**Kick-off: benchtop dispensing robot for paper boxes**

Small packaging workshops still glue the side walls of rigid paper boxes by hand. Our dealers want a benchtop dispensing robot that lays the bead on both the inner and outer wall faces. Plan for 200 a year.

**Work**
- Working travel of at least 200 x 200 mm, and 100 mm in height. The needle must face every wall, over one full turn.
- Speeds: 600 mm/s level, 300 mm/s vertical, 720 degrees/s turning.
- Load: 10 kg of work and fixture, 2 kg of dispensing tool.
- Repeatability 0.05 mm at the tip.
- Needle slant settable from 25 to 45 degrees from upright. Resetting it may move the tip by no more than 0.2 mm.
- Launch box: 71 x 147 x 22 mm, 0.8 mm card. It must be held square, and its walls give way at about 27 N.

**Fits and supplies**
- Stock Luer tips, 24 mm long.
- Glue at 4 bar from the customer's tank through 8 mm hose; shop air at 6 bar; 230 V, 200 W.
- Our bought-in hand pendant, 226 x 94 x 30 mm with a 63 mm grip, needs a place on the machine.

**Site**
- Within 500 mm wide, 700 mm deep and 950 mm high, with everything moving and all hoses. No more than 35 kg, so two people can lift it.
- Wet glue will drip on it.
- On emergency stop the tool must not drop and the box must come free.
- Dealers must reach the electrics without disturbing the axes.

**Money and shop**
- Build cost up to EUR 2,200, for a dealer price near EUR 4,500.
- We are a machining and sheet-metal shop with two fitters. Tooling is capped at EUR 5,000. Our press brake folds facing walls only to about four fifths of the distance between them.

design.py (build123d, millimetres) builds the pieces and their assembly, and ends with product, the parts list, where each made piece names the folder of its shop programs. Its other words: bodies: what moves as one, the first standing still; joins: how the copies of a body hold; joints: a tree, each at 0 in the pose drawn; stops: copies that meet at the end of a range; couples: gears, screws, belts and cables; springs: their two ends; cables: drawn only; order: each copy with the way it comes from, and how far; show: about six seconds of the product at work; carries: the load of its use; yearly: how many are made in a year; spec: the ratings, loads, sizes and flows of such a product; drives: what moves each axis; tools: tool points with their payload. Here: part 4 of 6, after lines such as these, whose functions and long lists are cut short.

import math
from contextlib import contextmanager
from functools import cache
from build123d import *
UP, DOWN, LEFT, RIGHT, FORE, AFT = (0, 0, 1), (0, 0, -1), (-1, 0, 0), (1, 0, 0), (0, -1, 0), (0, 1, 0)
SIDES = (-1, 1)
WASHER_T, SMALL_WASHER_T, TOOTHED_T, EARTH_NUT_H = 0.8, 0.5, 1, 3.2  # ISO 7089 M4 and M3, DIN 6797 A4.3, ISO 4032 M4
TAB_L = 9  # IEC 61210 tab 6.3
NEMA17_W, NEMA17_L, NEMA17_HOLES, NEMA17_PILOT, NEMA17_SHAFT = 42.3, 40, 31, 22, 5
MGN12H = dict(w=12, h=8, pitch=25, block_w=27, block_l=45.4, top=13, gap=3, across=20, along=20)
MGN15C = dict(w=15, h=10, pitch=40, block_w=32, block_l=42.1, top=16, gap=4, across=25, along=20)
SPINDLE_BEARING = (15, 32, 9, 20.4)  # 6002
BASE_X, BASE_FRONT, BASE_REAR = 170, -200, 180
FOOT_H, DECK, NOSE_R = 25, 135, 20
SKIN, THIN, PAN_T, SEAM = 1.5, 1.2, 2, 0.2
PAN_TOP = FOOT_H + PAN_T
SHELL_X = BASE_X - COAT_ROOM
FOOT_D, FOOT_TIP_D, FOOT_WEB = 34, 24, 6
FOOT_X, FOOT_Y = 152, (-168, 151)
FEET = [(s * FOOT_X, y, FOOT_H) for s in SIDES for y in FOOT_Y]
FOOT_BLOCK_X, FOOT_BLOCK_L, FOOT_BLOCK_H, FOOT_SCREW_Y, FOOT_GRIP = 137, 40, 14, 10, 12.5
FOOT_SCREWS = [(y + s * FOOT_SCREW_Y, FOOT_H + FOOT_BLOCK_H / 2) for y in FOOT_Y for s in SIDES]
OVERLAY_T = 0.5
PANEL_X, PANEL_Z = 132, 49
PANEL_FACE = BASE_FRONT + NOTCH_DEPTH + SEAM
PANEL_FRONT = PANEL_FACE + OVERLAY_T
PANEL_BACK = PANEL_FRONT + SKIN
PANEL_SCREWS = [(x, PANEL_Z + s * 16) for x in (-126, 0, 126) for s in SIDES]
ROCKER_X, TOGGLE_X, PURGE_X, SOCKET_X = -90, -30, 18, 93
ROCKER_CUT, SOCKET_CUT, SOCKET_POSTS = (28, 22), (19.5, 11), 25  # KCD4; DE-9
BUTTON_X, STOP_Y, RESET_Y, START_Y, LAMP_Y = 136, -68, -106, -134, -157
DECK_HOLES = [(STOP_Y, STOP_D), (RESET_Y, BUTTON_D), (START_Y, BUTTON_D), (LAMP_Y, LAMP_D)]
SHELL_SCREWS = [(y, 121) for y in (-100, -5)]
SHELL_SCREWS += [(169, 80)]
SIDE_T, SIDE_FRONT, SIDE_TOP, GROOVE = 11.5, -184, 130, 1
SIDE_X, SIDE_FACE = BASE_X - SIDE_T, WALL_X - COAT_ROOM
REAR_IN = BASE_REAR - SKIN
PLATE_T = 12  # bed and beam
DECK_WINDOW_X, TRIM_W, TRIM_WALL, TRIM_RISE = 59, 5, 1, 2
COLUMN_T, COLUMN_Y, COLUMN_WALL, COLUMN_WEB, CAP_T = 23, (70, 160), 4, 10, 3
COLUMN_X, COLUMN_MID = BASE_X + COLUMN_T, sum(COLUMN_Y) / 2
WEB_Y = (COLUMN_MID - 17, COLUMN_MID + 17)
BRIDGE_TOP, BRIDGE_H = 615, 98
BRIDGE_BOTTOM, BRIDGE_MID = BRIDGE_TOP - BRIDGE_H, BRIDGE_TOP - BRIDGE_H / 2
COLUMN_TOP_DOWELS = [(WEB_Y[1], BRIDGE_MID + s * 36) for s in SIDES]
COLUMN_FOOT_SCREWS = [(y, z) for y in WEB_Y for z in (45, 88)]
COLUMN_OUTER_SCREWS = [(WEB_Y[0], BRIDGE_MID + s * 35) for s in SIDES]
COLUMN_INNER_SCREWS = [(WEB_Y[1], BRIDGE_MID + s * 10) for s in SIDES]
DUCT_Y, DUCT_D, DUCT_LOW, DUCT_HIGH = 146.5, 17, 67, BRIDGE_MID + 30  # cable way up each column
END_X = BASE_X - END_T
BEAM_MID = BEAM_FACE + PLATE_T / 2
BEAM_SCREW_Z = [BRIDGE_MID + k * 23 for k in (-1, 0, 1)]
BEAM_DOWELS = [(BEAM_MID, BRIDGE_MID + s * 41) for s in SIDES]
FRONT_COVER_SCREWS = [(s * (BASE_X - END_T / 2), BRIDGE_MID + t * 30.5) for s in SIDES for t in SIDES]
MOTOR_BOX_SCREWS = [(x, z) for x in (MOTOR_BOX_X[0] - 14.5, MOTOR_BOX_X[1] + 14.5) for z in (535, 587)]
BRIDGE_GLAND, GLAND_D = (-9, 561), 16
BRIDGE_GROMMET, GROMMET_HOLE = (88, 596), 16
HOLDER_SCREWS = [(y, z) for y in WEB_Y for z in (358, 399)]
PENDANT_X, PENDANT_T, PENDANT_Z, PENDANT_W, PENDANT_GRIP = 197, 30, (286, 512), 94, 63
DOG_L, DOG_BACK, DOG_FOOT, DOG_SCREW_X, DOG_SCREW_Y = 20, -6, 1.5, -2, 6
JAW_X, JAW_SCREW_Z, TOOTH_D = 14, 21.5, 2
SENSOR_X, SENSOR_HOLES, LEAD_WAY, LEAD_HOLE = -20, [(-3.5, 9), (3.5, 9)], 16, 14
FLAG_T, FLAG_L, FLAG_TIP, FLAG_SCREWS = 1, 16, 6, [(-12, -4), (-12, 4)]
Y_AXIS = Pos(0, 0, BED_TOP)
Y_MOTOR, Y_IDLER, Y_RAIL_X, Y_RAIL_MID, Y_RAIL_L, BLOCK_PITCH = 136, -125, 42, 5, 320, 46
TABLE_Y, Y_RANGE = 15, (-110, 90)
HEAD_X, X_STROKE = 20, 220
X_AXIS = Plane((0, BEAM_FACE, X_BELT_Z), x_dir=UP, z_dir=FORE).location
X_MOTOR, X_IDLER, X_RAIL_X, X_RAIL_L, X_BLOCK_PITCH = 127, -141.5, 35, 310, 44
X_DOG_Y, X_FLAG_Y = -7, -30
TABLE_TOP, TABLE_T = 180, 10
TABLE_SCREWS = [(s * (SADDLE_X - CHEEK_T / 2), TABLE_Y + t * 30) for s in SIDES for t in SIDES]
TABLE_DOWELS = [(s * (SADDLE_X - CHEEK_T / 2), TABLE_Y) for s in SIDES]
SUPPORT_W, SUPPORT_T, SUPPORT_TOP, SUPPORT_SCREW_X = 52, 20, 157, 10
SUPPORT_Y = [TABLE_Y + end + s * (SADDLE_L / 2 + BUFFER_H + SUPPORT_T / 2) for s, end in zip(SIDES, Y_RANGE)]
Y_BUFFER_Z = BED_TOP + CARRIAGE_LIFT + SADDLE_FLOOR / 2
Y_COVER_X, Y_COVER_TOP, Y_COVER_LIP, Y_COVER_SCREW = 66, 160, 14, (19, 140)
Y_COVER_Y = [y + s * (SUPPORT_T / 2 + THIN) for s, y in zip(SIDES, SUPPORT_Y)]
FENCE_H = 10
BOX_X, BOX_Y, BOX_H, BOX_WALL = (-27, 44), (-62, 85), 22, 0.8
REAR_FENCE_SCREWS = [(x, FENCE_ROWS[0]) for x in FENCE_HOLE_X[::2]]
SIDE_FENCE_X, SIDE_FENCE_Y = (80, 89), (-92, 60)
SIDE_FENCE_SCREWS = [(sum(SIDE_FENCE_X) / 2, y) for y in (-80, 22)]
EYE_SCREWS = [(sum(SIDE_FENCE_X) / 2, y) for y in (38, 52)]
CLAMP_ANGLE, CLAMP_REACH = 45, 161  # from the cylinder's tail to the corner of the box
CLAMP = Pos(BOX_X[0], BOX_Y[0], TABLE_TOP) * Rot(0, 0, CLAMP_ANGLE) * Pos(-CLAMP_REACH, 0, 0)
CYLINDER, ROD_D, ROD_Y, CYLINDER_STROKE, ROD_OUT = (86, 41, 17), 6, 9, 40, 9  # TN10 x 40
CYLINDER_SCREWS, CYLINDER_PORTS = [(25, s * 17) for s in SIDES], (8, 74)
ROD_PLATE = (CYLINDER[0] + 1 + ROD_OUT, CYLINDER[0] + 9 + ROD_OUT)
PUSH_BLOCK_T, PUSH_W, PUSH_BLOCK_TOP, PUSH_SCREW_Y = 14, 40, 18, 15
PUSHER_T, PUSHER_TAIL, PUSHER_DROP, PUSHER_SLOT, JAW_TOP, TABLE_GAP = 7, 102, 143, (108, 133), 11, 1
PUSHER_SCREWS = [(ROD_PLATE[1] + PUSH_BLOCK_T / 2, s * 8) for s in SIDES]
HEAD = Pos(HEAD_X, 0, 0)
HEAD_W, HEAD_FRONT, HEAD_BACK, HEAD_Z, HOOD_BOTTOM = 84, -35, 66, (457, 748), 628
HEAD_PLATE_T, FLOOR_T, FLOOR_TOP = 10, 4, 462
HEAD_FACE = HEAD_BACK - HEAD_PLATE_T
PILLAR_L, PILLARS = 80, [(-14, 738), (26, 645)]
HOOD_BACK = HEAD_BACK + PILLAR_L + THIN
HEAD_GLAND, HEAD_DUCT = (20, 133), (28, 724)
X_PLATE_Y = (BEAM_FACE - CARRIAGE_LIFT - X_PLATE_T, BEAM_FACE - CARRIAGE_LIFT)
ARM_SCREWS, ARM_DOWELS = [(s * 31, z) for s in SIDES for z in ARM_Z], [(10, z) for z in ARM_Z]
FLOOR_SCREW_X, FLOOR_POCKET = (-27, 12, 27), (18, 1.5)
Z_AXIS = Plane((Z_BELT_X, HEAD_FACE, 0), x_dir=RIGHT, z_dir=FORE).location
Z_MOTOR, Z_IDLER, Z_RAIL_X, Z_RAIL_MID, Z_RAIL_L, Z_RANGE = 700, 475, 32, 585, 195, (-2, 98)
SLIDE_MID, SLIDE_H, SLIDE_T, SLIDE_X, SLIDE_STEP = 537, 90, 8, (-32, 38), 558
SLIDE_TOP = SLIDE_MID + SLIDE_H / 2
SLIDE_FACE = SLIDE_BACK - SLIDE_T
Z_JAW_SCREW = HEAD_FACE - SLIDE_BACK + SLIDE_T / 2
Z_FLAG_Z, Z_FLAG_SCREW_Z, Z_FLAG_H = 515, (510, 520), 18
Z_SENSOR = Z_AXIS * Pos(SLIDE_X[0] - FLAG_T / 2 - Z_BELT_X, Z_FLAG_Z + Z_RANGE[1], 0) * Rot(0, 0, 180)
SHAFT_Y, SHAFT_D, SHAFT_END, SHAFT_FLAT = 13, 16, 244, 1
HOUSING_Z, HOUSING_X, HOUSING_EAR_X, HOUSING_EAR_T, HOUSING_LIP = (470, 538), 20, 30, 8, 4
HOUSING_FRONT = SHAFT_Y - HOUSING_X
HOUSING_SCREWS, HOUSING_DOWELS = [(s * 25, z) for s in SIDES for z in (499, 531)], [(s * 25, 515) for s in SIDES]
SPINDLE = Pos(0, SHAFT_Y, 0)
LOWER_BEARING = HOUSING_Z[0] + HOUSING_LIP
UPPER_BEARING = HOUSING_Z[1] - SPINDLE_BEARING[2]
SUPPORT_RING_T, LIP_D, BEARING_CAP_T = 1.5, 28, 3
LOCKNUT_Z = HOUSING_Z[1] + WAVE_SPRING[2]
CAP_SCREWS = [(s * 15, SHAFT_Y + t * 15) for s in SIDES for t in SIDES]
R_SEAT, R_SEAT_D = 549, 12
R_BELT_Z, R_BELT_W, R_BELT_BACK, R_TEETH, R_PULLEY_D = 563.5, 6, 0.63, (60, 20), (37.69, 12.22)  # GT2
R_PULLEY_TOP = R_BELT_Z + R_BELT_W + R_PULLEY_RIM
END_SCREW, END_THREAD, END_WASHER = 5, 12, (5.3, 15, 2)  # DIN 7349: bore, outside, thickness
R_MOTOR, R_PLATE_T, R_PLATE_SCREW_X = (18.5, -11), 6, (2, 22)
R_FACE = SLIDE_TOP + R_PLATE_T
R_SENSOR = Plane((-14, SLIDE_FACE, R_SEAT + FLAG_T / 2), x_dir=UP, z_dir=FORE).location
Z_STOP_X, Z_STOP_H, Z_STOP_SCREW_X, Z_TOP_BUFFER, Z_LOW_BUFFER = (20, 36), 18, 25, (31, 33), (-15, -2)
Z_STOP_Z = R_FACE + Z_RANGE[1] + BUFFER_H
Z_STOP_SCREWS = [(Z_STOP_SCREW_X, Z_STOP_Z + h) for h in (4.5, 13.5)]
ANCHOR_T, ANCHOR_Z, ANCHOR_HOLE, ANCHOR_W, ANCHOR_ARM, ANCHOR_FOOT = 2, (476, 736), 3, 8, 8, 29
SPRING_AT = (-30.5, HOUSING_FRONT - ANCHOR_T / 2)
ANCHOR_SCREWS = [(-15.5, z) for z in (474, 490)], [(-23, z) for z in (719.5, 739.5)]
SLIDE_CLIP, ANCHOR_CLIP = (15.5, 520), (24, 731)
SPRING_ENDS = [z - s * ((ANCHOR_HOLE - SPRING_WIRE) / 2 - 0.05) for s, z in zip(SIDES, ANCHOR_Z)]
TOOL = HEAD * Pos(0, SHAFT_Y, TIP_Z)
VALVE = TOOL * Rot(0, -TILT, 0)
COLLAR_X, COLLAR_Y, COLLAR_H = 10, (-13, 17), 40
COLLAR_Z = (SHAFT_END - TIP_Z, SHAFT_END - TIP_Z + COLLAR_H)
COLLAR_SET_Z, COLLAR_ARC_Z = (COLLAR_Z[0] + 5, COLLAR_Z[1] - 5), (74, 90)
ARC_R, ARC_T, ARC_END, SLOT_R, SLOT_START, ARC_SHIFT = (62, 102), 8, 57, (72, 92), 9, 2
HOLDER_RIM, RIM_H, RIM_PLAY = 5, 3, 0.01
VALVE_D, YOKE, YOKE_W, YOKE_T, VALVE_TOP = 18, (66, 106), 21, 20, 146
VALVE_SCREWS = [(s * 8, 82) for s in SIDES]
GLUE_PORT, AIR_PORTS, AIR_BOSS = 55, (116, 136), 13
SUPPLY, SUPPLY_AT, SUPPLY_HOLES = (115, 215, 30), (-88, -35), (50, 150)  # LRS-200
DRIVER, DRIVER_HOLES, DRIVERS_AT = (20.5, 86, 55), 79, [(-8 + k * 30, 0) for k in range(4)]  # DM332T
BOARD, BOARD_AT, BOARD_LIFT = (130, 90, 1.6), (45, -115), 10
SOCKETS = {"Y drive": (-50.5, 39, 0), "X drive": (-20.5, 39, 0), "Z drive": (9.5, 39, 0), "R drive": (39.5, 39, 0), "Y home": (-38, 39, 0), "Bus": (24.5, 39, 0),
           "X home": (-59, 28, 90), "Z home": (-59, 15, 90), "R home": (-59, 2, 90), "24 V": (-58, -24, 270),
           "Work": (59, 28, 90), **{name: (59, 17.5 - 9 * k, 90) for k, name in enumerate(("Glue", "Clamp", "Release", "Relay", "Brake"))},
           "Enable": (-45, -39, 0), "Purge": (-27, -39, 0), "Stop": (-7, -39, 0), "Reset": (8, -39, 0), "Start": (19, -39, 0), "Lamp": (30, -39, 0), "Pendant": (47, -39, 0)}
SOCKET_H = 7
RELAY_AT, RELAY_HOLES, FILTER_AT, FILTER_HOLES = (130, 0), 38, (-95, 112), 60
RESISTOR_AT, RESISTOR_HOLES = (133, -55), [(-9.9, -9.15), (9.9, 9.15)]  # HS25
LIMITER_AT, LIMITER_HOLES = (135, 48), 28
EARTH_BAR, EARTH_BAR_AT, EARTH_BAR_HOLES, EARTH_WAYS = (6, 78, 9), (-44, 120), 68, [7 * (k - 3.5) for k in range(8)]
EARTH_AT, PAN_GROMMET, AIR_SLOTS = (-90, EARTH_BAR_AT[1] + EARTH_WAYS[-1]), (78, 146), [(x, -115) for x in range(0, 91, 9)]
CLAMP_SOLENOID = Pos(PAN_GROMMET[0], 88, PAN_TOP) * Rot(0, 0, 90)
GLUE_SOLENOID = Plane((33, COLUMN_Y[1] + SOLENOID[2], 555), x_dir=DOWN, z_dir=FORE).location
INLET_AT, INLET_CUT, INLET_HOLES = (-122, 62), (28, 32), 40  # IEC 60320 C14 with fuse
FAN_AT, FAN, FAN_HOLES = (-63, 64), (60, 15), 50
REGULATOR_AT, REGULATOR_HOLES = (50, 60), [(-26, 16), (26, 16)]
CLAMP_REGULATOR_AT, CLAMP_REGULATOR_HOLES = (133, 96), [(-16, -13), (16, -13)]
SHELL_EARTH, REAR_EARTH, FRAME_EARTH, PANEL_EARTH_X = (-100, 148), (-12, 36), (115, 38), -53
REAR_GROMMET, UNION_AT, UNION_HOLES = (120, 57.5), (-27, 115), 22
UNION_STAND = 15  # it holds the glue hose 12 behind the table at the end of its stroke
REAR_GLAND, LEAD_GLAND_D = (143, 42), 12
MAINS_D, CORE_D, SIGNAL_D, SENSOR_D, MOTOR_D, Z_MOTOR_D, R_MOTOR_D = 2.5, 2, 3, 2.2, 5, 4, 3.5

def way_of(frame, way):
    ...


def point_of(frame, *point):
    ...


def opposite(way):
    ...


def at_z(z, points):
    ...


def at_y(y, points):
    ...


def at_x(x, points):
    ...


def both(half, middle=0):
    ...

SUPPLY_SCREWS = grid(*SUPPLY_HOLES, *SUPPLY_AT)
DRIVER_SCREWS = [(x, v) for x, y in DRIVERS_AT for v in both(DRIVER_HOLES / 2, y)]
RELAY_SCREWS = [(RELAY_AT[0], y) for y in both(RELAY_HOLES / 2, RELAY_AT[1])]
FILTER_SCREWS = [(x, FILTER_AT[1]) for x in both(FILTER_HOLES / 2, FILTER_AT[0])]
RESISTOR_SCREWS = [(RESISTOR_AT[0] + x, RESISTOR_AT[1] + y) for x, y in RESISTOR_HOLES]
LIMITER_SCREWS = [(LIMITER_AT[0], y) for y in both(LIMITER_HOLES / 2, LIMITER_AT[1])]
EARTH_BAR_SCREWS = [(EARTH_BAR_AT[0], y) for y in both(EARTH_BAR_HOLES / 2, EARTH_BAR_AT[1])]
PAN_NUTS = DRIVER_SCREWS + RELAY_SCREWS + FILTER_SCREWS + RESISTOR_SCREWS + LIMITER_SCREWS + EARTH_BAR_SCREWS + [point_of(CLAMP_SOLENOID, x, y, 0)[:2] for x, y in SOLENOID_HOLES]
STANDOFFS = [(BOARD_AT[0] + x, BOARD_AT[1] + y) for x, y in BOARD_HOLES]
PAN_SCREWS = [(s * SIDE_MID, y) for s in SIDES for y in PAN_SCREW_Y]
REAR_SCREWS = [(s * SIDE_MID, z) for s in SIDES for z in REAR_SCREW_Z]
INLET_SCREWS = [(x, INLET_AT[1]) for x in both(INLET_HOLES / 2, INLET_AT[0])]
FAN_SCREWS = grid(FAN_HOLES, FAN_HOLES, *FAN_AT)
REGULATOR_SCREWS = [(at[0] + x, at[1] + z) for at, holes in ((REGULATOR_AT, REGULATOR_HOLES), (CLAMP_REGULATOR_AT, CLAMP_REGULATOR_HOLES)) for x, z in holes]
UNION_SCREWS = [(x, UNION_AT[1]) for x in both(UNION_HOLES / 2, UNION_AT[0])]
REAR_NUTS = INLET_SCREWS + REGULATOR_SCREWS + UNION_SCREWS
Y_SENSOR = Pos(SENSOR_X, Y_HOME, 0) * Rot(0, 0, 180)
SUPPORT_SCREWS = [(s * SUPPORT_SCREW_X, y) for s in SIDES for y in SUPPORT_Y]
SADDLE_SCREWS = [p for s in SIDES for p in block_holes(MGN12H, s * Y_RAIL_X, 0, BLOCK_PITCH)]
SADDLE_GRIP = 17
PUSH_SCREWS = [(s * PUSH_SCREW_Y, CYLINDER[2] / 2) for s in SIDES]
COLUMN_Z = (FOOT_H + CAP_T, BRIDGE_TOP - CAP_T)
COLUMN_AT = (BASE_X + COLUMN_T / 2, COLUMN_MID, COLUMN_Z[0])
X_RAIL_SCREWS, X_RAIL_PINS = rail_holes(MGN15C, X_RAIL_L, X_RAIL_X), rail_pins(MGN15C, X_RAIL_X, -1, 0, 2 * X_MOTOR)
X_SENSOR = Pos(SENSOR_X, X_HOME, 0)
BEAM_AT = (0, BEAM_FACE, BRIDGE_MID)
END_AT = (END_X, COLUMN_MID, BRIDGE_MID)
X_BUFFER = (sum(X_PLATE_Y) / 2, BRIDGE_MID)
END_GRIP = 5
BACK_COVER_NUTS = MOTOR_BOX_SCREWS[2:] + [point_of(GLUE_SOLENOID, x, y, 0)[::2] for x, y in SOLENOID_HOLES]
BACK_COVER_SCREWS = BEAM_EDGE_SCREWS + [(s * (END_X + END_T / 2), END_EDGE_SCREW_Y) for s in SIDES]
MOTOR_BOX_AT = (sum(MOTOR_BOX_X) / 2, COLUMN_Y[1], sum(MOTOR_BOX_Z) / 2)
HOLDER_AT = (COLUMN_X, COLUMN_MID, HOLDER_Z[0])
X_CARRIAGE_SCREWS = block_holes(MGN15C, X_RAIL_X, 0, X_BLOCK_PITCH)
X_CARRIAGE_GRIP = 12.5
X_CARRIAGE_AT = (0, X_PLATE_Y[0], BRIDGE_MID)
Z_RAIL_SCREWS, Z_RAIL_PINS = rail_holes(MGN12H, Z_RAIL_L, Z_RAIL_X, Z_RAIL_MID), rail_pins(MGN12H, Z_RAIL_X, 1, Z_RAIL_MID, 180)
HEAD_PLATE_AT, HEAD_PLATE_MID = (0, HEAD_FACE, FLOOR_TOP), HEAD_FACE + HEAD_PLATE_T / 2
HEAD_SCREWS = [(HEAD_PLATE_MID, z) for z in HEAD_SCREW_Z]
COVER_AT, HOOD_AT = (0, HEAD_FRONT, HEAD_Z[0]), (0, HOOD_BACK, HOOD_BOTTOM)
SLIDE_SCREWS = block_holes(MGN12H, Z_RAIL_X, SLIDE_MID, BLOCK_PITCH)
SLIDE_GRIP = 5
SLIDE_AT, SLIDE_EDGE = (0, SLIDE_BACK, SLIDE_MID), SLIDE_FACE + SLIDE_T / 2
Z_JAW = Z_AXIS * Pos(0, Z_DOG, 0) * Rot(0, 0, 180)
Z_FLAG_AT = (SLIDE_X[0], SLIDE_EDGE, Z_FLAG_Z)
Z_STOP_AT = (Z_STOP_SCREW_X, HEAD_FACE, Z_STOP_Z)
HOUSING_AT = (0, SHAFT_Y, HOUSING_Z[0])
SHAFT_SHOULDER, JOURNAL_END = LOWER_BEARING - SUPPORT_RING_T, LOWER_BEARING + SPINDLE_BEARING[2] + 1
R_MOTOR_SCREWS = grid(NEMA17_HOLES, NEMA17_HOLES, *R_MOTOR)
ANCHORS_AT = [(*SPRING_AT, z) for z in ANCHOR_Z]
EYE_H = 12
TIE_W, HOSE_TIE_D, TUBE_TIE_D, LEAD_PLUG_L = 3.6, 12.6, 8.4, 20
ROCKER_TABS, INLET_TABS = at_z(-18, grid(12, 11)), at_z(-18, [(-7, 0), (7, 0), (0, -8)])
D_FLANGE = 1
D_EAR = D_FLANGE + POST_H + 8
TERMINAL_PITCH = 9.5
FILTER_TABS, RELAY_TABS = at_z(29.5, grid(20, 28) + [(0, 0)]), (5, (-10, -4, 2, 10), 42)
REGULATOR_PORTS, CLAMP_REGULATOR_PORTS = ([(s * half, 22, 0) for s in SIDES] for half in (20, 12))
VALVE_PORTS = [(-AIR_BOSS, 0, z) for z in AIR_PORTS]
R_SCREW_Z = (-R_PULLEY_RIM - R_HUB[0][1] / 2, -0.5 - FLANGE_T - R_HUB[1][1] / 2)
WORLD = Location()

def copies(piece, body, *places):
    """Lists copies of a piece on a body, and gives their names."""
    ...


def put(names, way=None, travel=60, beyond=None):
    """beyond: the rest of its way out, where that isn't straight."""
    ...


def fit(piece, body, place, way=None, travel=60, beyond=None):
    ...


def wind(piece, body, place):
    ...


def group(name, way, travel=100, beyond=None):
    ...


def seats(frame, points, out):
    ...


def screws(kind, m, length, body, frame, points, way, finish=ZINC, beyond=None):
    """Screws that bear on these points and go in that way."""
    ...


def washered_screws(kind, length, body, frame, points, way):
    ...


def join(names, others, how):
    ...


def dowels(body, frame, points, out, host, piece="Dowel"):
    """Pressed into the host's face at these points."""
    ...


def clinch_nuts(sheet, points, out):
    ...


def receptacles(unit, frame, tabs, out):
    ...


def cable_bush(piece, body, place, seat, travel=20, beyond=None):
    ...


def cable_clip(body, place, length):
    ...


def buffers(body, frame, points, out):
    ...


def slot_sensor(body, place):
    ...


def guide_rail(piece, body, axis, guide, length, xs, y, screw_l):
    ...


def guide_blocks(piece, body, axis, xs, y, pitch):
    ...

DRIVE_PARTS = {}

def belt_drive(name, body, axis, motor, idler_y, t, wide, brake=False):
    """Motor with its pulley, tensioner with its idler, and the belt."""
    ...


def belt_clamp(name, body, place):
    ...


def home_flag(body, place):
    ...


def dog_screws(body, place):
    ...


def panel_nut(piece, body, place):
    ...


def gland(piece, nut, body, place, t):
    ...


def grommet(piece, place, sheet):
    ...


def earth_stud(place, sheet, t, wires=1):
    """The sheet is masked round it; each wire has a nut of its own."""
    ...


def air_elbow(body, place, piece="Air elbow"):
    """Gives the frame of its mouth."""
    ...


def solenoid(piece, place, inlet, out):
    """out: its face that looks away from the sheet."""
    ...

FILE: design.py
screws("button", 4, 8, "frame", WORLD, at_x(TOOTHED_T - SIDE_X, [FRAME_EARTH]), LEFT)
guide_rail("Y rail", "frame", Y_AXIS, MGN12H, Y_RAIL_L, both(Y_RAIL_X), Y_RAIL_MID, 8)
guide_blocks("Block 12", "table", Y_AXIS, both(Y_RAIL_X), TABLE_Y, BLOCK_PITCH)
belt_drive("y", "frame", Y_AXIS, Y_MOTOR, Y_IDLER, PLATE_T, True)
SADDLE = Y_AXIS * Pos(0, TABLE_Y, 0)
belt_clamp("y", "table", SADDLE)
slot_sensor("frame", Y_AXIS * Y_SENSOR)
cable_bush("Lead bush", "frame", Y_AXIS * Y_SENSOR * Pos(0, -LEAD_WAY, 0), ["Bed-1"])
fit("Cover support", "frame", [Y_AXIS * Pos(0, y, 0) * Rot(0, 0, turn) for y, turn in zip(SUPPORT_Y, (0, 180))], UP)
screws("cap", 5, 30, "frame", Y_AXIS, at_z(21, SUPPORT_SCREWS), DOWN)
Y_BUFFERS = [buffers("frame", WORLD, [(0, y - s * SUPPORT_T / 2, Y_BUFFER_Z)], (0, -s, 0))[0] for s, y in zip(SIDES, SUPPORT_Y)]

# ---- shell with the deck's buttons
with group("shell", UP, 160):
    shell = fit("Base shell", "frame", Pos(0, 0, FOOT_H))
    earth_stud(Pos(*SHELL_EARTH, DECK) * Rot(180, 0, 0), shell, SKIN)
    join(fit("Deck overlay", "frame", Pos(BUTTON_X, STOP_Y, DECK), UP, 20), shell, "glue")
    for s in SIDES:
        join(fit("Edge trim", "frame", Pos(s * DECK_WINDOW_X, sum(Y_COVER_Y) / 2, DECK) * Rot(0, 0, 90 - s * 90), (-s, 0, 0), 10), shell, "glue")
    on_deck = lambda y, z=0: Pos(BUTTON_X, y, DECK + OVERLAY_T + z)
    fit("Stop legend", "frame", on_deck(STOP_Y), UP, 20)
    put(copies("Stop button", "frame", on_deck(STOP_Y, 1)) + copies("Mushroom", "frame", on_deck(STOP_Y, 1)), UP)
    for y, cap in ((RESET_Y, "Reset cap"), (START_Y, "Start cap")):
        put(copies("Push button", "frame", on_deck(y)) + copies(cap, "frame", on_deck(y)), UP)
    fit("Lamp", "frame", on_deck(LAMP_Y), UP)
    for (y, _), nut in zip(DECK_HOLES, ("Stop nut", "Button nut", "Button nut", "Small nut")):
        panel_nut(nut, "frame", Pos(BUTTON_X, y, DECK - SKIN) * Rot(180, 0, 0))
for s in SIDES:
    screws("button", 4, 8, "frame", WORLD, at_x(s * SHELL_X, SHELL_SCREWS), (-s, 0, 0))

# ---- saddle, cover and table
with group("saddle", UP, 80):
    saddle = fit("Saddle", "table", SADDLE)
    home_flag("table", SADDLE)
    dowels("table", WORLD, at_z(TABLE_TOP - TABLE_T, TABLE_DOWELS), UP, saddle)
screws("cap", 3, 20, "table", SADDLE, at_z(MGN12H["top"] + SADDLE_GRIP, SADDLE_SCREWS), DOWN)
dog_screws("table", SADDLE)
fit("Y cover", "frame", Pos(0, 0, Y_COVER_TOP), UP)
for s, y in zip(SIDES, Y_COVER_Y):
    screws("button", 4, 8, "frame", WORLD, [(x, y, Y_COVER_SCREW[1]) for x in both(Y_COVER_SCREW[0])], (0, -s, 0))
fit("Table", "table", Pos(0, TABLE_Y, TABLE_TOP), UP)
screws("cap", 5, 16, "table", WORLD, at_z(TABLE_TOP - 5.5, TABLE_SCREWS), DOWN)


# ---- columns and beam: the beam's dowels go into the left column, and the right column goes onto the beam's and the frame's
def stand_column(piece, s):
    x, y, z = COLUMN_AT
    with group(piece.lower(), (s, 0, 0), 40):
        fit(piece, "frame", Pos(s * x, y, z))
        for end, level_z, out in zip(SIDES, COLUMN_Z, (DOWN, UP)):
            fit("Column cap", "frame", Pos(s * x, y, level_z) * Rot(90 - end * 90, 0, 0), out, 10)
            screws("flat", 3, 8, "frame", WORLD, [(s * x, v, level_z + end * CAP_T) for v in WEB_Y], opposite(out))
    screws("cap", 6, 25, "frame", WORLD, at_x(s * SIDE_X, COLUMN_FOOT_SCREWS), (s, 0, 0))


def screw_beam(s):
    screws("flat", 5, 35, "frame", WORLD, at_x(s * COLUMN_X, COLUMN_OUTER_SCREWS), (-s, 0, 0), finish="blackened steel")
    screws("cap", 6, 16, "frame", WORLD, at_x(s * (BASE_X - END_GRIP), COLUMN_INNER_SCREWS), (s, 0, 0), beyond=(0, 60, 0))


stand_column("Left column", -1)
X_CARRIAGE = X_AXIS * Pos(0, -HEAD_X, 0)
with group("beam", RIGHT, 10, (0, -120, 0)):
    beam = fit("Beam", "frame", Pos(BEAM_AT))
    dowels("frame", X_AXIS, at_z(0, X_RAIL_PINS), UP, beam, "Rail pin")
    guide_rail("X rail", "frame", X_AXIS, MGN15C, X_RAIL_L, [X_RAIL_X], 0, 10)
    guide_blocks("Block 15", "head", X_AXIS, [X_RAIL_X], -HEAD_X, X_BLOCK_PITCH)
    for s in SIDES:
        dowels("frame", WORLD, at_x(s * (END_X + GROOVE), BEAM_DOWELS), (s, 0, 0), beam)
        end_block = fit("End block", "frame", Pos(s * END_X, *END_AT[1:]) * Rot(0, 90 - s * 90, 0), (s, 0, 0), 20)
        screws("cap", 5, 12, "frame", WORLD, [(s * (END_X + GROOVE + END_GRIP), BEAM_MID, z) for z in BEAM_SCREW_Z], (-s, 0, 0))
        dowels("frame", WORLD, at_x(s * BASE_X, COLUMN_TOP_DOWELS), (s, 0, 0), end_block)
    X_BUFFERS = [buffers("frame", WORLD, at_x(s * END_X, [X_BUFFER]), (-s, 0, 0))[0] for s in SIDES]
screw_beam(-1)
stand_column("Right column", 1)
screw_beam(1)
for s in SIDES:
    for x, z, seat, beyond in ((SIDE_X, DUCT_LOW, f"{'Left' if s < 0 else 'Right'} side member-1", (0, 0, -80)), (END_X, DUCT_HIGH, f"End block-{1 + (s > 0)}", (0, 60, 0))):
        cable_bush("Cable bush", "frame", Plane((s * x, DUCT_Y, z), z_dir=(-s, 0, 0)).location, [seat], beyond=beyond)

# ---- X drive, carriage and bridge covers
belt_drive("x", "frame", X_AXIS, X_MOTOR, X_IDLER, PLATE_T, True)
belt_clamp("x", "head", X_CARRIAGE * Pos(0, X_DOG_Y, 0))
slot_sensor("frame", X_AXIS * X_SENSOR)
cable_bush("Lead bush", "frame", X_AXIS * X_SENSOR * Pos(0, -LEAD_WAY, 0), ["Beam-1"])
with group("x carriage", FORE, 80):
    carriage = fit("X carriage", "head", HEAD * Pos(X_CARRIAGE_AT))
    home_flag("head", X_CARRIAGE * Pos(0, X_FLAG_Y, 0))
    dowels("head", HEAD, at_y(HEAD_BACK, ARM_DOWELS), FORE, carriage)
screws("cap", 3, 16, "head", X_CARRIAGE, at_z(MGN15C["top"] + X_CARRIAGE_GRIP, X_CARRIAGE_SCREWS), DOWN)
dog_screws("head", X_CARRIAGE * Pos(0, X_DOG_Y, 0))
fit("Bridge front", "frame", Pos(0, COLUMN_Y[0], BRIDGE_MID), FORE, 40)
screws("button", 3, 8, "frame", WORLD, at_y(COLUMN_Y[0], FRONT_COVER_SCREWS), AFT)
with group("bridge back", AFT, 100):
    back_cover = fit("Bridge back", "frame", Pos(0, COLUMN_Y[1], BRIDGE_MID))
    clinch_nuts(back_cover, at_y(COLUMN_Y[1] - SKIN, BACK_COVER_NUTS), FORE)
    ELBOW_AT = Plane((BRIDGE_GLAND[0], COLUMN_Y[1], BRIDGE_GLAND[1]), x_dir=LEFT, z_dir=AFT).location
    gland("Elbow gland", "Gland nut", "frame", ELBOW_AT, SKIN)
    grommet("Grommet", Plane((BRIDGE_GROMMET[0], COLUMN_Y[1] - SKIN, BRIDGE_GROMMET[1]), z_dir=AFT).location, back_cover)
    solenoid("Solenoid valve", GLUE_SOLENOID, "Supply fitting", DOWN)
for z, way in ((BRIDGE_BOTTOM, UP), (BRIDGE_TOP, DOWN)):
    screws("button", 3, 8, "frame", WORLD, at_z(z, BACK_COVER_SCREWS), way)
fit("Motor box", "frame", Pos(MOTOR_BOX_AT), AFT)
screws("button", 3, 6, "frame", WORLD, at_y(COLUMN_Y[1] + SKIN, MOTOR_BOX_SCREWS), FORE)

# ---- head
on_shaft = lambda z: HEAD * SPINDLE * Pos(0, 0, z)
AT_R_MOTOR = HEAD * Pos(*R_MOTOR, R_FACE) * Rot(0, 0, -90) * Rot(0, 180, 0)
AT_R_PULLEY = AT_R_MOTOR * Pos(0, 0, R_FACE - R_BELT_Z - R_BELT_W)
R_SPAN = math.dist(R_MOTOR, (0, SHAFT_Y))
with group("head", FORE, 60):
    plate = fit("Head plate", "head", HEAD * Pos(HEAD_PLATE_AT))
    cable_bush("Cable bush", "head", seats(HEAD, at_y(HEAD_FACE, [HEAD_DUCT]), FORE)[0], plate)
    dowels("head", HEAD * Z_AXIS, at_z(0, Z_RAIL_PINS), UP, plate, "Rail pin")
    guide_rail("Z rail", "head", HEAD * Z_AXIS, MGN12H, Z_RAIL_L, [Z_RAIL_X], Z_RAIL_MID, 8)
    guide_blocks("Block 12", "slide", HEAD * Z_AXIS, [Z_RAIL_X], SLIDE_MID, BLOCK_PITCH)
    with group("z stop", FORE, 40):
        fit("Z stop", "head", HEAD * Pos(Z_STOP_AT))
        Z_BUFFERS = buffers("head", HEAD, at_z(Z_STOP_Z, [Z_TOP_BUFFER]), DOWN)
    screws("cap", 3, 16, "head", HEAD, at_y(HEAD_BACK, Z_STOP_SCREWS), FORE)
    belt_drive("z", "head", HEAD * Z_AXIS, Z_MOTOR, Z_IDLER, HEAD_PLATE_T, False, brake=True)
    slot_sensor("head", HEAD * Z_SENSOR)
    fit("Upper spring anchor", "head", HEAD * Pos(ANCHORS_AT[1]), FORE, 15)
    screws("button", 3, 8, "head", HEAD, at_y(HEAD_FACE - ANCHOR_T, ANCHOR_SCREWS[1]), AFT)
    on_anchor = HEAD * Plane((SPRING_AT[0] + ANCHOR_T / 2, *ANCHOR_CLIP), x_dir=UP, z_dir=RIGHT).location
    HEAD_CLIP_AT = cable_clip("head", on_anchor, 8)
    fit("Nut", "head", on_anchor * Pos(0, 0, -ANCHOR_T) * Rot(180, 0, 0), LEFT, 10)
    with group("z carriage", FORE, 50):
        DRIVE_PARTS["z"]["clamp"] = fit("Z carriage", "slide", HEAD * Pos(SLIDE_AT))[0]
        dowels("slide", HEAD, at_y(SLIDE_FACE, HOUSING_DOWELS), FORE, [DRIVE_PARTS["z"]["clamp"]])
        fit("Z flag", "slide", HEAD * Pos(Z_FLAG_AT), LEFT, 10)
        screws("button", 3, 6, "slide", HEAD, [(SLIDE_X[0] - FLAG_T, SLIDE_EDGE, z) for z in Z_FLAG_SCREW_Z], RIGHT)
        slot_sensor("slide", HEAD * R_SENSOR)
    screws("cap", 3, 8, "slide", HEAD * Z_AXIS, at_z(MGN12H["top"] + SLIDE_GRIP, SLIDE_SCREWS), DOWN)
    fit("Narrow jaw", "slide", HEAD * Z_JAW, LEFT, 30)
    screws("cap", 3, 10, "slide", HEAD * Z_JAW, [(JAW_X, y, Z_JAW_SCREW) for y in both(DOG_SCREW_Y)], LEFT)
    with group("spindle", FORE, 70):
        fit("Spindle housing", "slide", HEAD * Pos(HOUSING_AT))
        put(copies("Spindle inner ring", "shaft", on_shaft(LOWER_BEARING)) + copies("Spindle outer ring", "slide", on_shaft(LOWER_BEARING)), UP, 75)
        fit("Outer spacer", "slide", on_shaft(LOWER_BEARING + SPINDLE_BEARING[2]), UP, 70)
        put(copies("Spindle inner ring", "shaft", on_shaft(UPPER_BEARING)) + copies("Spindle outer ring", "slide", on_shaft(UPPER_BEARING)), UP, 20)
        fit("Bearing cap", "slide", on_shaft(HOUSING_Z[1]), UP, 15)
        screws("flat", 3, 10, "slide", HEAD, at_z(HOUSING_Z[1] + BEARING_CAP_T, CAP_SCREWS), DOWN)
        with group("shaft", DOWN, 110):
            fit("Tool shaft", "shaft", on_shaft(SHAFT_END))
            fit("Support ring", "shaft", on_shaft(SHAFT_SHOULDER), UP, 110)
        fit("Wave spring", "shaft", on_shaft(HOUSING_Z[1]), UP, 40)
        fit("Locknut", "shaft", on_shaft(LOCKNUT_Z), UP, 40)  # run down to the spring's fitted height: 120 N of preload, against 30 N of shaft and payload
        fit("R flag", "shaft", on_shaft(R_SEAT), UP, 30)
        fit("Shaft pulley", "shaft", on_shaft(R_BELT_Z) * Rot(0, 0, -90), UP, 30)
        fit("End washer", "shaft", on_shaft(R_PULLEY_TOP), UP, 15)
        screws("cap", END_SCREW, 12, "shaft", on_shaft(R_PULLEY_TOP), [(0, 0, END_WASHER[2])], DOWN)  # tightened before the set screw, which would keep the pulley off the flag
        screws("set", 4, 5, "shaft", on_shaft(R_BELT_Z), [(0, SHAFT_FLAT - R_SEAT_D / 2 - 5, R_SCREW_Z[0])], AFT)
        fit("Lower spring anchor", "slide", HEAD * Pos(ANCHORS_AT[0]), FORE, 15)
        screws("button", 3, 6, "slide", HEAD, at_y(HOUSING_FRONT - ANCHOR_T, ANCHOR_SCREWS[0]), AFT)
        SLIDE_CLIP_AT = cable_clip("slide", HEAD * Plane((SLIDE_CLIP[0], HOUSING_FRONT, SLIDE_CLIP[1]), x_dir=LEFT, z_dir=FORE).location, 6)
    screws("cap", 4, 14, "slide", HEAD, at_y(SLIDE_FACE - HOUSING_EAR_T, HOUSING_SCREWS), AFT)
    with group("r motor", UP, 30):
        R_UNIT = put(copies("Stepper 42", "slide", AT_R_MOTOR) + copies("Rotor 42", "r rotor", AT_R_MOTOR))
        fit("R motor plate", "slide", HEAD * Pos(*R_MOTOR, SLIDE_TOP), DOWN, 30)
        screws("cap", 3, 10, "slide", HEAD, at_z(SLIDE_TOP, R_MOTOR_SCREWS), UP)
        fit("R motor pulley", "r rotor", AT_R_PULLEY, DOWN, 25)
        screws("set", 3, 4, "r rotor", AT_R_PULLEY, [(NEMA17_SHAFT / 2 - 0.5 + 4, 0, R_SCREW_Z[1])], LEFT)
    screws("cap", 3, 12, "slide", HEAD, [(x, SLIDE_EDGE, R_FACE) for x in R_PLATE_SCREW_X], DOWN)
    wind("R belt", "slide", on_shaft(R_BELT_Z) * Rot(0, 0, math.degrees(math.atan2(-R_MOTOR[0], R_MOTOR[1] - SHAFT_Y))))
    fit("Balance spring", "head", HEAD * Pos(*SPRING_AT, SPRING_ENDS[0]) * Rot(0, 0, 90), LEFT, 30)
    with group("head floor", DOWN, 230):
        floor = fit("Head floor", "head", on_shaft(FLOOR_TOP - FLOOR_T))
        join(fit("Wiper bush", "head", on_shaft(FLOOR_TOP), UP, 15), floor, "snap")
        Z_BUFFERS = buffers("head", HEAD, at_z(FLOOR_TOP, [Z_LOW_BUFFER]), UP) + Z_BUFFERS
    screws("flat", 3, 10, "head", HEAD, [(x, HEAD_PLATE_MID, FLOOR_TOP - FLOOR_T) for x in FLOOR_SCREW_X], UP)
screws("cap", 4, 25, "head", HEAD, at_y(X_PLATE_Y[1], ARM_SCREWS), FORE)
fit("Pillar", "head", seats(HEAD, at_y(HEAD_BACK, PILLARS), AFT), AFT, 15)
LEAD_PLUGS = {name: HEAD * Plane((HEAD_DUCT[0], 102, z), x_dir=RIGHT, z_dir=FORE).location for name, z in (("Z home", 708), ("R home", 732))}
fit("Lead plug", "head", list(LEAD_PLUGS.values()), RIGHT, 30)
with group("motor hood", AFT, 100):
    hood = fit("Motor hood", "head", HEAD * Pos(HOOD_AT))
    join(fit("Hood side", "head", HEAD * Pos(HOOD_AT), LEFT, 10), hood, "weld")
    gland("Gland", "Gland nut", "head", HEAD * Pos(*HEAD_GLAND, HEAD_Z[1]), THIN)
screws("button", 4, 8, "head", HEAD, at_y(HOOD_BACK, PILLARS), FORE)
with group("head cover", FORE, 120):
    cover = fit("Head cover", "head", HEAD * Pos(COVER_AT))
    join(fit("Head side", "head", HEAD * Pos(COVER_AT), LEFT, 10), cover, "weld")
for s in SIDES:
    screws("button", 3, 6, "head", HEAD, at_x(s * HEAD_W / 2, HEAD_SCREWS), (-s, 0, 0))

# ---- feet
for s in SIDES:
    fit("Foot block", "frame", [Pos(s * FOOT_X, y, FOOT_H) * Rot(0, 0, 90 - s * 90) for y in FOOT_Y], DOWN, 40)
    screws("cap", 5, 20, "frame", WORLD, at_x(s * (SIDE_X - FOOT_GRIP), FOOT_SCREWS), (s, 0, 0), beyond=(0, 0, -80))
fit("Foot", "frame", [Pos(p) for p in FEET], DOWN, 20)
screws("cap", 6, 16, "frame", WORLD, [(x, y, z - FOOT_WEB) for x, y, z in FEET], UP)

# ---- pan with the electrics and the front panel
on_panel = lambda x: Plane((x, PANEL_FACE, PANEL_Z), x_dir=RIGHT, z_dir=FORE).location
with group("pan", DOWN, 110):
    pan = fit("Pan", "frame", Pos(0, 0, FOOT_H))
    join(fit("Standoff", "frame", [Pos(x, y, FOOT_H) for x, y in STANDOFFS], DOWN, 15), pan, "press")  # clinched into the sheet
    clinch_nuts(pan, at_z(FOOT_H, PAN_NUTS), DOWN)
    clinch_nuts(pan, at_y(PANEL_BACK + PAN_T, PANEL_SCREWS), AFT)
    earth_stud(Pos(*EARTH_AT, FOOT_H), pan, PAN_T, 2)
    fit("Earth bar", "frame", Pos(*EARTH_BAR_AT, PAN_TOP), UP, 30)
    screws("cap", 3, 14, "frame", WORLD, at_z(PAN_TOP + EARTH_BAR[2], EARTH_BAR_SCREWS), DOWN)
    grommet("Pan grommet", Pos(*PAN_GROMMET, FOOT_H), pan)
    with group("front panel", FORE, 50):
        panel = fit("Front panel", "frame", Pos(0, PANEL_FRONT, PANEL_Z))
        earth_stud(Pos(PANEL_EARTH_X, PANEL_FRONT, PANEL_Z) * Rot(-90, 0, 0), panel, SKIN)
        join(fit("Panel overlay", "frame", Pos(0, PANEL_FACE, PANEL_Z), FORE, 10), panel, "glue")
        join(put(copies("Mains switch", "frame", on_panel(ROCKER_X)) + copies("Rocker", "frame", on_panel(ROCKER_X)), FORE, 40)[:1], panel, "snap")
        receptacles(["Mains switch-1"], on_panel(ROCKER_X), ROCKER_TABS, DOWN)
        fit("Toggle switch", "frame", on_panel(TOGGLE_X), AFT, 30)
        put(copies("Purge button", "frame", on_panel(PURGE_X)) + copies("Purge cap", "frame", on_panel(PURGE_X)), AFT, 30)
        panel_nut("Small nut", "frame", on_panel(TOGGLE_X))
        panel_nut("Purge nut", "frame", on_panel(PURGE_X))
        fit("Pendant socket", "frame", on_panel(SOCKET_X), FORE, 20)
        fit("Jack post", "frame", [on_panel(SOCKET_X) * Pos(x, 0, D_FLANGE) for x in both(SOCKET_POSTS / 2)], FORE, 15)
        fit("Nut", "frame", [on_panel(SOCKET_X) * Pos(x, 0, -OVERLAY_T - SKIN) * Rot(180, 0, 90) for x in both(SOCKET_POSTS / 2)], AFT, 15)
    screws("button", 3, 6, "frame", WORLD, at_y(PANEL_FACE, PANEL_SCREWS), AFT)
    put([copies(piece, "frame", Pos(*SUPPLY_AT, PAN_TOP))[0] for piece in ("Power supply", "Supply terminals")], UP)
    fit("Toothed washer", "frame", seats(WORLD, at_z(FOOT_H, SUPPLY_SCREWS), DOWN), DOWN, 10)
    screws("button", 4, 6, "frame", WORLD, at_z(FOOT_H - TOOTHED_T, SUPPLY_SCREWS), UP)  # its maker lets them go 3 into the case
    fit("Stepper driver", "frame", [Pos(x, y, PAN_TOP) for x, y in DRIVERS_AT], UP, 70)
    screws("button", 3, 8, "frame", WORLD, at_z(PAN_TOP + 3, DRIVER_SCREWS), DOWN)
    fit("Relay", "frame", Pos(*RELAY_AT, PAN_TOP), UP, 70)
    fit("Braking resistor", "frame", Pos(*RESISTOR_AT, PAN_TOP), UP, 70)
    fit("Inrush limiter", "frame", Pos(*LIMITER_AT, PAN_TOP), UP, 70)
    screws("button", 3, 6, "frame", WORLD, at_z(PAN_TOP + 2, RELAY_SCREWS + RESISTOR_SCREWS + LIMITER_SCREWS), DOWN)
    put([copies(piece, "frame", Pos(*FILTER_AT, PAN_TOP))[0] for piece in ("Mains filter", "Filter terminals")], UP, 70)
    screws("button", 3, 5, "frame", WORLD, at_z(PAN_TOP + 1, FILTER_SCREWS), DOWN)
    receptacles(["Filter terminals-1"], Pos(*FILTER_AT, PAN_TOP), FILTER_TABS, UP)
    solenoid("Clamp valve", CLAMP_SOLENOID, "Air elbow", UP)
    fit("Controller board", "frame", Pos(*BOARD_AT, FOOT_H + BOARD_LIFT), UP, 70)
    screws("button", 3, 6, "frame", WORLD, at_z(FOOT_H + BOARD_LIFT + BOARD[2], STANDOFFS), DOWN)
screws("button", 4, 10, "frame", WORLD, at_z(FOOT_H, PAN_SCREWS), UP)

# ---- rear panel
on_rear = lambda x, z, y=BASE_REAR: Pos(x, y, z)
with group("rear panel", AFT, 60):
    rear = fit("Rear panel", "frame", Pos(0, REAR_IN, FOOT_H))
    earth_stud(on_rear(*REAR_EARTH) * Rot(90, 0, 0), rear, SKIN)
    clinch_nuts(rear, at_y(REAR_IN, REAR_NUTS), FORE)
    INLET = on_rear(*INLET_AT) * Rot(-90, 0, 0)
    receptacles(fit("Mains inlet", "frame", INLET, AFT, 40), INLET, INLET_TABS, DOWN)
    screws("button", 3, 6, "frame", WORLD, at_y(BASE_REAR + 3, INLET_SCREWS), FORE)
    fit("Fan", "frame", on_rear(*FAN_AT, REAR_IN) * Rot(90, 0, 0), FORE, 30)
    screws("button", 3, 20, "frame", WORLD, at_y(BASE_REAR, FAN_SCREWS), FORE)
    fit("Nut", "frame", seats(WORLD, at_y(REAR_IN - FAN[1], FAN_SCREWS), FORE), FORE, 10)
    gland("Lead gland", "Lead gland nut", "frame", on_rear(*REAR_GLAND) * Rot(-90, 0, 0), SKIN)
    grommet("Grommet", on_rear(*REAR_GROMMET, REAR_IN) * Rot(-90, 0, 0), rear)
    fit("Regulator", "frame", on_rear(*REGULATOR_AT), AFT, 30)
    fit("Clamp regulator", "frame", on_rear(*CLAMP_REGULATOR_AT), AFT, 30)
    screws("button", 3, 6, "frame", WORLD, at_y(BASE_REAR + 2, REGULATOR_SCREWS), FORE)
    fit("Regulator fitting", "frame", seats(on_rear(*REGULATOR_AT), REGULATOR_PORTS[:1], LEFT), LEFT, 10)
    TEE = on_rear(*REGULATOR_AT) * Plane(REGULATOR_PORTS[1], x_dir=UP, z_dir=RIGHT).location
    fit("Run tee", "frame", TEE, RIGHT, 10)
    fit("Supply fitting", "frame", seats(on_rear(*CLAMP_REGULATOR_AT), CLAMP_REGULATOR_PORTS[:1], LEFT), LEFT, 10)
    CLAMP_AIR = air_elbow("frame", on_rear(*CLAMP_REGULATOR_AT) * Plane(CLAMP_REGULATOR_PORTS[1], x_dir=DOWN, z_dir=RIGHT).location)
    fit("Short pillar", "frame", seats(WORLD, at_y(BASE_REAR, UNION_SCREWS), AFT), AFT, 10)
    fit("Glue coupling", "frame", on_rear(*UNION_AT, BASE_REAR + UNION_STAND), AFT, 30)
    screws("button", 3, 8, "frame", WORLD, at_y(BASE_REAR + UNION_STAND + 3, UNION_SCREWS), FORE)
screws("button", 4, 8, "frame", WORLD, at_y(BASE_REAR, REAR_SCREWS), FORE)

# ---- fences and clamp
with group("rear fence", UP, 20):
    fence = fit("Rear fence", "table", Pos(BOX_X[1], BOX_Y[1], TABLE_TOP))
    join(fit("Slip tape", "table", Pos(BOX_X[1], BOX_Y[1], TABLE_TOP), FORE, 10), fence, "glue")
washered_screws("cap", 18, "table", WORLD, at_z(TABLE_TOP + FENCE_H, REAR_FENCE_SCREWS), DOWN)
fit("Side fence", "table", Pos(SIDE_FENCE_X[0], 0, TABLE_TOP), UP, 20)
screws("cap", 4, 18, "table", WORLD, at_z(TABLE_TOP + FENCE_H, SIDE_FENCE_SCREWS), DOWN)
fit("Work sensor", "table", Pos(*EYE_SCREWS[0], TABLE_TOP + FENCE_H), UP, 20)
screws("cap", 3, 20, "table", WORLD, at_z(TABLE_TOP + FENCE_H + EYE_H, EYE_SCREWS), DOWN)

with group("clamp cylinder", UP, 40):
    put(copies("Cylinder", "table", CLAMP) + copies("Cylinder rods", "pusher", CLAMP))
    fit("Pusher block", "pusher", CLAMP * Pos(ROD_PLATE[1], 0, 0), way_of(CLAMP, RIGHT), 20)
    screws("cap", 3, 16, "pusher", CLAMP, at_x(ROD_PLATE[1] + PUSH_BLOCK_T - 3.5, PUSH_SCREWS), LEFT)
    CLAMP_MOUTHS = [air_elbow("table", CLAMP * Plane((u, CYLINDER[1] / 2, CYLINDER[2] / 2), x_dir=LEFT, z_dir=AFT).location * Rot(0, 0, lean), "Throttle elbow") for u, lean in zip(CYLINDER_PORTS, (-30, 15))]
screws("cap", 3, 20, "table", CLAMP, at_z(CYLINDER[2] - 3.5, CYLINDER_SCREWS), DOWN)
fit("Pusher", "pusher", CLAMP * Pos(CLAMP_REACH, 0, 0), UP, 40)
screws("button", 4, 14, "pusher", CLAMP, at_z(PUSH_BLOCK_TOP + PUSHER_T, PUSHER_SCREWS), DOWN)
fit("Paper box", "work", Pos(BOX_X[0], BOX_Y[0], TABLE_TOP), UP, 30)

# ---- arc and valve
fit("Shaft clamp", "shaft", TOOL * Pos(0, 0, COLLAR_Z[0]), DOWN, COLLAR_H + 1, (260, 0, 0))
screws("set", 5, 6, "shaft", TOOL, [(0, SHAFT_FLAT - SHAFT_D / 2 - 6, z) for z in COLLAR_SET_Z], AFT)
fit("Arc", "shaft", TOOL * Pos(0, COLLAR_Y[1], 0), AFT, 20)
washered_screws("cap", 14, "shaft", TOOL, [(0, COLLAR_Y[1] + ARC_T, z) for z in COLLAR_ARC_Z], FORE)
with group("valve", FORE, RIM_H + 2, (0, -240, 180)):
    put(copies("Valve body", "valve", VALVE) + copies("Valve needle", "needle", VALVE))
    fit("Valve adjuster", "valve", VALVE, way_of(VALVE, UP), 25)
    for piece in ("Valve nozzle", "Valve tip", "Tip nut"):
        fit(piece, "valve", VALVE, way_of(VALVE, DOWN), 35)
    fit("Valve holder", "valve", VALVE * Pos(0, YOKE_T / 2, sum(SLOT_R) / 2), AFT, 20)
    screws("button", 3, 25, "valve", VALVE, at_y(-YOKE_T / 2, VALVE_SCREWS), AFT)
    GLUE_INLET = VALVE * Plane((-VALVE_D / 2, 0, GLUE_PORT), x_dir=UP, z_dir=LEFT).location
    fit("Glue elbow", "valve", GLUE_INLET, way_of(VALVE, LEFT), 12)
    VALVE_MOUTHS = [air_elbow("valve", VALVE * Plane(port, x_dir=UP, z_dir=LEFT).location * Rot(0, 0, lean)) for port, lean in zip(VALVE_PORTS, (55, 25))]
TILT_SCREWS = washered_screws("cap", 14, "valve", VALVE, [(0, COLLAR_Y[1] + ARC_T, r) for r in SLOT_R], FORE)

# ---- pendant
fit("Pendant holder", "frame", Pos(HOLDER_AT), RIGHT, 20)
screws("button", 4, 8, "frame", WORLD, at_x(COLUMN_X + SKIN, HOLDER_SCREWS), LEFT)
AT_PENDANT = Pos(PENDANT_X, COLUMN_MID, PENDANT_Z[0])
PENDANT_TAIL = AT_PENDANT * Pos(PENDANT_T / 2 + 2, 0, 0)
unit = [name for piece in ("Pendant", "Pendant screen", "Pendant keypad") for name in copies(piece, "frame", AT_PENDANT)]
join(put(unit + copies("Pendant boot", "frame", PENDANT_TAIL), UP, 170)[:1], ["Pendant holder-1"], "rests")
fit("Pendant plug", "frame", on_panel(SOCKET_X), FORE, 20)
screws("cap", 3, 12, "frame", on_panel(SOCKET_X), [(x, 0, D_EAR) for x in both(SOCKET_POSTS / 2)], DOWN, finish="blackened steel")
FERRITES = [Plane((135, -255, 13), z_dir=(10, 2, -3)).location, Plane((215, COLUMN_MID, 200), z_dir=DOWN).location]
fit("Ferrite", "frame", FERRITES, RIGHT, 30)


# ---- ties: the glue hose hangs from the pilot tubes, well above the work
def tie_at(point, run, side):
    run = Vector(run).normalized()
    return Plane(point, x_dir=Vector(side) - run * run.dot(Vector(side)), z_dir=run).location


HOSE_TIES = [("slide", tie_at((-39, -11, 334), (9, 0, 5), (0, 1, -2))), ("slide", tie_at((-8, -10, 350), (18, 1, 9), (0, 1, -2))), ("frame", tie_at((33, 158, 430), (-1, 4, 0), UP))]
TUBE_TIE = tie_at((-210, -195, 88), (1, 2, 12), FORE)
for body, place in HOSE_TIES:
    fit("Hose tie", body, place, FORE if body == "slide" else AFT, 30)
fit("Tube tie", "table", TUBE_TIE, LEFT, 30)


# ================================================================ cables and hoses
CABLES = []
BLACK_LEAD, GREY_LEAD, TUBE, HOSE = "black rubber", "#70747a plastic", "#8a8a84 plastic", "#cfcbbc plastic"
BROWN, LIGHT_BLUE, GREEN, RED = "#7a4a28 plastic", "#3c78d2 plastic", "#50a028 plastic", "#c82820 plastic"


def waypoint(body, point, way):
    return [body, [round(v, 2) + 0.0 for v in Vector(point)], [round(v, 3) + 0.0 for v in Vector(way).normalized()]]


def laid(d, corners, body="frame"):
    """Straight runs from corner to corner, with bends of a little over three diameters."""
    points = [Vector(c) for c in corners]
    ways = [(b - a).normalized() for a, b in zip(points, points[1:])]
    stations = [(points[0], ways[0])]
    for corner, before, after in zip(points[1:], ways, ways[1:]):
        turn = math.radians(before.get_angle(after))
        lead = max(3.15 * d * math.tan(turn / 2), d)
        stations += [(corner - before * lead, before), (corner + after * lead, after)]
    return [waypoint(body, *station) for station in stations + [(points[-1], ways[-1])]]


def hung(before, points, after, **counts):
    """A free loop through these points, between two others; counts: how many of them go along with each body."""
    row, bodies = [Vector(p) for p in (before, *points, after)], [body for body, count in counts.items() for _ in range(count)]
    return [waypoint(body, b, (b - a).normalized() / (b - a).length + (c - b).normalized() / (c - b).length) for body, a, b, c in zip(bodies, row, row[1:], row[2:])]


def beside(path, offset):
    """The corners of a cable that lies in a bundle, so far off the bundle's middle where that begins."""
    points, offset = [Vector(p) for p in path], Vector(offset)
    ways = [(b - a).normalized() for a, b in zip(points, points[1:])]
    corners = [points[0] + offset]
    for corner, before, after in zip(points[1:], ways, ways[1:] + ways[-1:]):
        mitre = offset - before * (offset.dot(before + after) / before.dot(before + after))
        corners.append(corner + mitre)
        offset = mitre - after * mitre.dot(after)
    return corners


def within(run, offset):
    """A lead that follows the middle of a bundle, so far off it where that begins."""
    offset, before, lead = Vector(offset), Vector(run[0][2]), []
    for body, point, way in run:
        way = Vector(way)
        offset -= (before + way) * (offset.dot(way) / (1 + before.dot(way)))
        lead.append(waypoint(body, Vector(point) + offset, way))
        before = way
    return lead


def cable(d, finish, *runs):
    CABLES.append({"d": d, "finish": finish, "through": [point for run in runs for point in run]})


def wire(d, finish, *corners):
    cable(d, finish, laid(d, corners))


def over(point, z):
    return point[0], point[1], z


def bridged(d, finish, start, z, *rest):
    """Up from its terminal to this height, and from there square onto the other terminal."""
    wire(d, finish, start, over(start, z), *rest[:-1], over(rest[-1], z), rest[-1])


def socket(name):
    return BOARD_AT[0] + SOCKETS[name][0], BOARD_AT[1] + SOCKETS[name][1], FOOT_H + BOARD_LIFT + BOARD[2] + SOCKET_H


def from_socket(name, z):
    return socket(name), over(socket(name), z)


def terminal(k):
    """Of the supply, from the left: L, N, earth, three times minus, three times plus."""
    return SUPPLY_AT[0] + (k - 4) * TERMINAL_PITCH, SUPPLY_AT[1] + SUPPLY[1] / 2 - 8, PAN_TOP + 18


def relay_tab(side, k):
    return RELAY_AT[0] + side * RELAY_TABS[0], RELAY_AT[1] + RELAY_TABS[1][k], PAN_TOP + RELAY_TABS[2]


def through_tie(body, place, x, y):
    return [waypoint(body, point_of(place, x, y, z), way_of(place, UP)) for z in both(TIE_W)]


def mouth(place, body, out=4, inward=False):
    """The straight end of a tube in a fitting whose mouth is this frame."""
    way = way_of(place, DOWN if inward else UP)
    return [waypoint(body, point_of(place, 0, 0, z), way) for z in ((out, 0) if inward else (0, out))]


# ---- mains
INLET_Y, ROCKER_Y, MAINS_Z = BASE_REAR + INLET_TABS[0][2] - TAB_L, PANEL_FACE - ROCKER_TABS[0][2] + TAB_L, (INLET_AT[1], 77)
filter_tab = lambda k: point_of(Pos(*FILTER_AT, PAN_TOP + TAB_L), *FILTER_TABS[k])
for k, (s, finish) in enumerate(zip(SIDES, (BROWN, LIGHT_BLUE))):
    x, pole, load, line = INLET_AT[0] + s * 7, ROCKER_X + s * 6, filter_tab(2 * k), filter_tab(2 * k + 1)
    wire(MAINS_D, finish, (x, INLET_Y, MAINS_Z[0]), (x, 85, MAINS_Z[0]), (x - 5, 70, MAINS_Z[0]), (x - 5, -60, MAINS_Z[0]), (pole, -120, MAINS_Z[0]), (pole, -146, MAINS_Z[0]), (pole, -146, PANEL_Z - 5.5), (pole, ROCKER_Y, PANEL_Z - 5.5))
    wire(MAINS_D, finish, (pole, ROCKER_Y, PANEL_Z + 5.5), (pole, -155, PANEL_Z + 5.5), (pole, -155, MAINS_Z[1]), over(line, MAINS_Z[1]), line)
    bridged(MAINS_D, finish, load, MAINS_Z[1] - 3, terminal(k))
EARTH_Z, LUG_Z, BAR_Z = INLET_AT[1] + 8, PAN_TOP + TOOTHED_T + 0.5, PAN_TOP + EARTH_BAR[2] / 2
earth_way = lambda k, x: (EARTH_BAR_AT[0] + x, EARTH_BAR_AT[1] + EARTH_WAYS[k], BAR_Z)
from_bar = lambda k, x=-12: (earth_way(k, 0), earth_way(k, x))
wire(MAINS_D, GREEN, (INLET_AT[0], INLET_Y, EARTH_Z), (INLET_AT[0], EARTH_AT[1], EARTH_Z), (INLET_AT[0], EARTH_AT[1], LUG_Z), (EARTH_AT[0] - 4, EARTH_AT[1], LUG_Z))
wire(MAINS_D, GREEN, *from_bar(7), (EARTH_AT[0] + 4, EARTH_AT[1], LUG_Z + TOOTHED_T + EARTH_NUT_H))
wire(MAINS_D, GREEN, *from_bar(0), (earth_way(0, -12)[0], 78, BAR_Z), (terminal(2)[0], 82, terminal(2)[2] + 1.3), over(terminal(2), terminal(2)[2] + 1.3))
wire(MAINS_D, GREEN, *from_bar(1), over(earth_way(1, -12), 86), (PANEL_EARTH_X, -165, 86), (PANEL_EARTH_X, -165, PANEL_Z), (PANEL_EARTH_X, PANEL_FRONT + 12, PANEL_Z))
wire(MAINS_D, GREEN, *from_bar(3), over(earth_way(3, -12), MAINS_Z[1] + 3), over(filter_tab(4), MAINS_Z[1] + 3), filter_tab(4))
wire(MAINS_D, GREEN, *from_bar(4, REAR_EARTH[0] - EARTH_BAR_AT[0]), (REAR_EARTH[0], 150, REAR_EARTH[1]), (REAR_EARTH[0], BASE_REAR - 12, REAR_EARTH[1]))
wire(MAINS_D, GREEN, *from_bar(5), over(earth_way(5, -12), 83), (-66, 30, 83), (SHELL_EARTH[0], 30, 83), (*SHELL_EARTH, 83), (*SHELL_EARTH, DECK - 12))
wire(MAINS_D, GREEN, *from_bar(6, -90), (-134, 80, BAR_Z), (-134, 80, 50), (-134, FRAME_EARTH[0], 50), (-143, *FRAME_EARTH), (TOOTHED_T + 2.2 - SIDE_X, *FRAME_EARTH))

# ---- 24 V
SHUT_TAB, OPEN_TAB, COMMON_TAB, COIL_TAB = range(4)
DRIVER_PLUG = dict(zip("yxzr", ((x + 2.5, y, PAN_TOP + DRIVER[2] + 2) for x, y in DRIVERS_AT)))
plug_end = lambda axis, y: (DRIVER_PLUG[axis][0], DRIVER_PLUG[axis][1] + y, DRIVER_PLUG[axis][2])
plug_top = lambda axis, y, x=0: tuple(Vector(plug_end(axis, y)) + Vector(x, 0, 2))
for finish, k, y in ((BLACK_LEAD, 3, -2.5), (RED, 6, 2.5)):
    x, middle, z = socket("24 V")
    wire(CORE_D, finish, terminal(k), over(terminal(k), 62), (-45 + 2 * y, middle + y, 62), (x, middle + y, 62), (x, middle + y, z + 3))
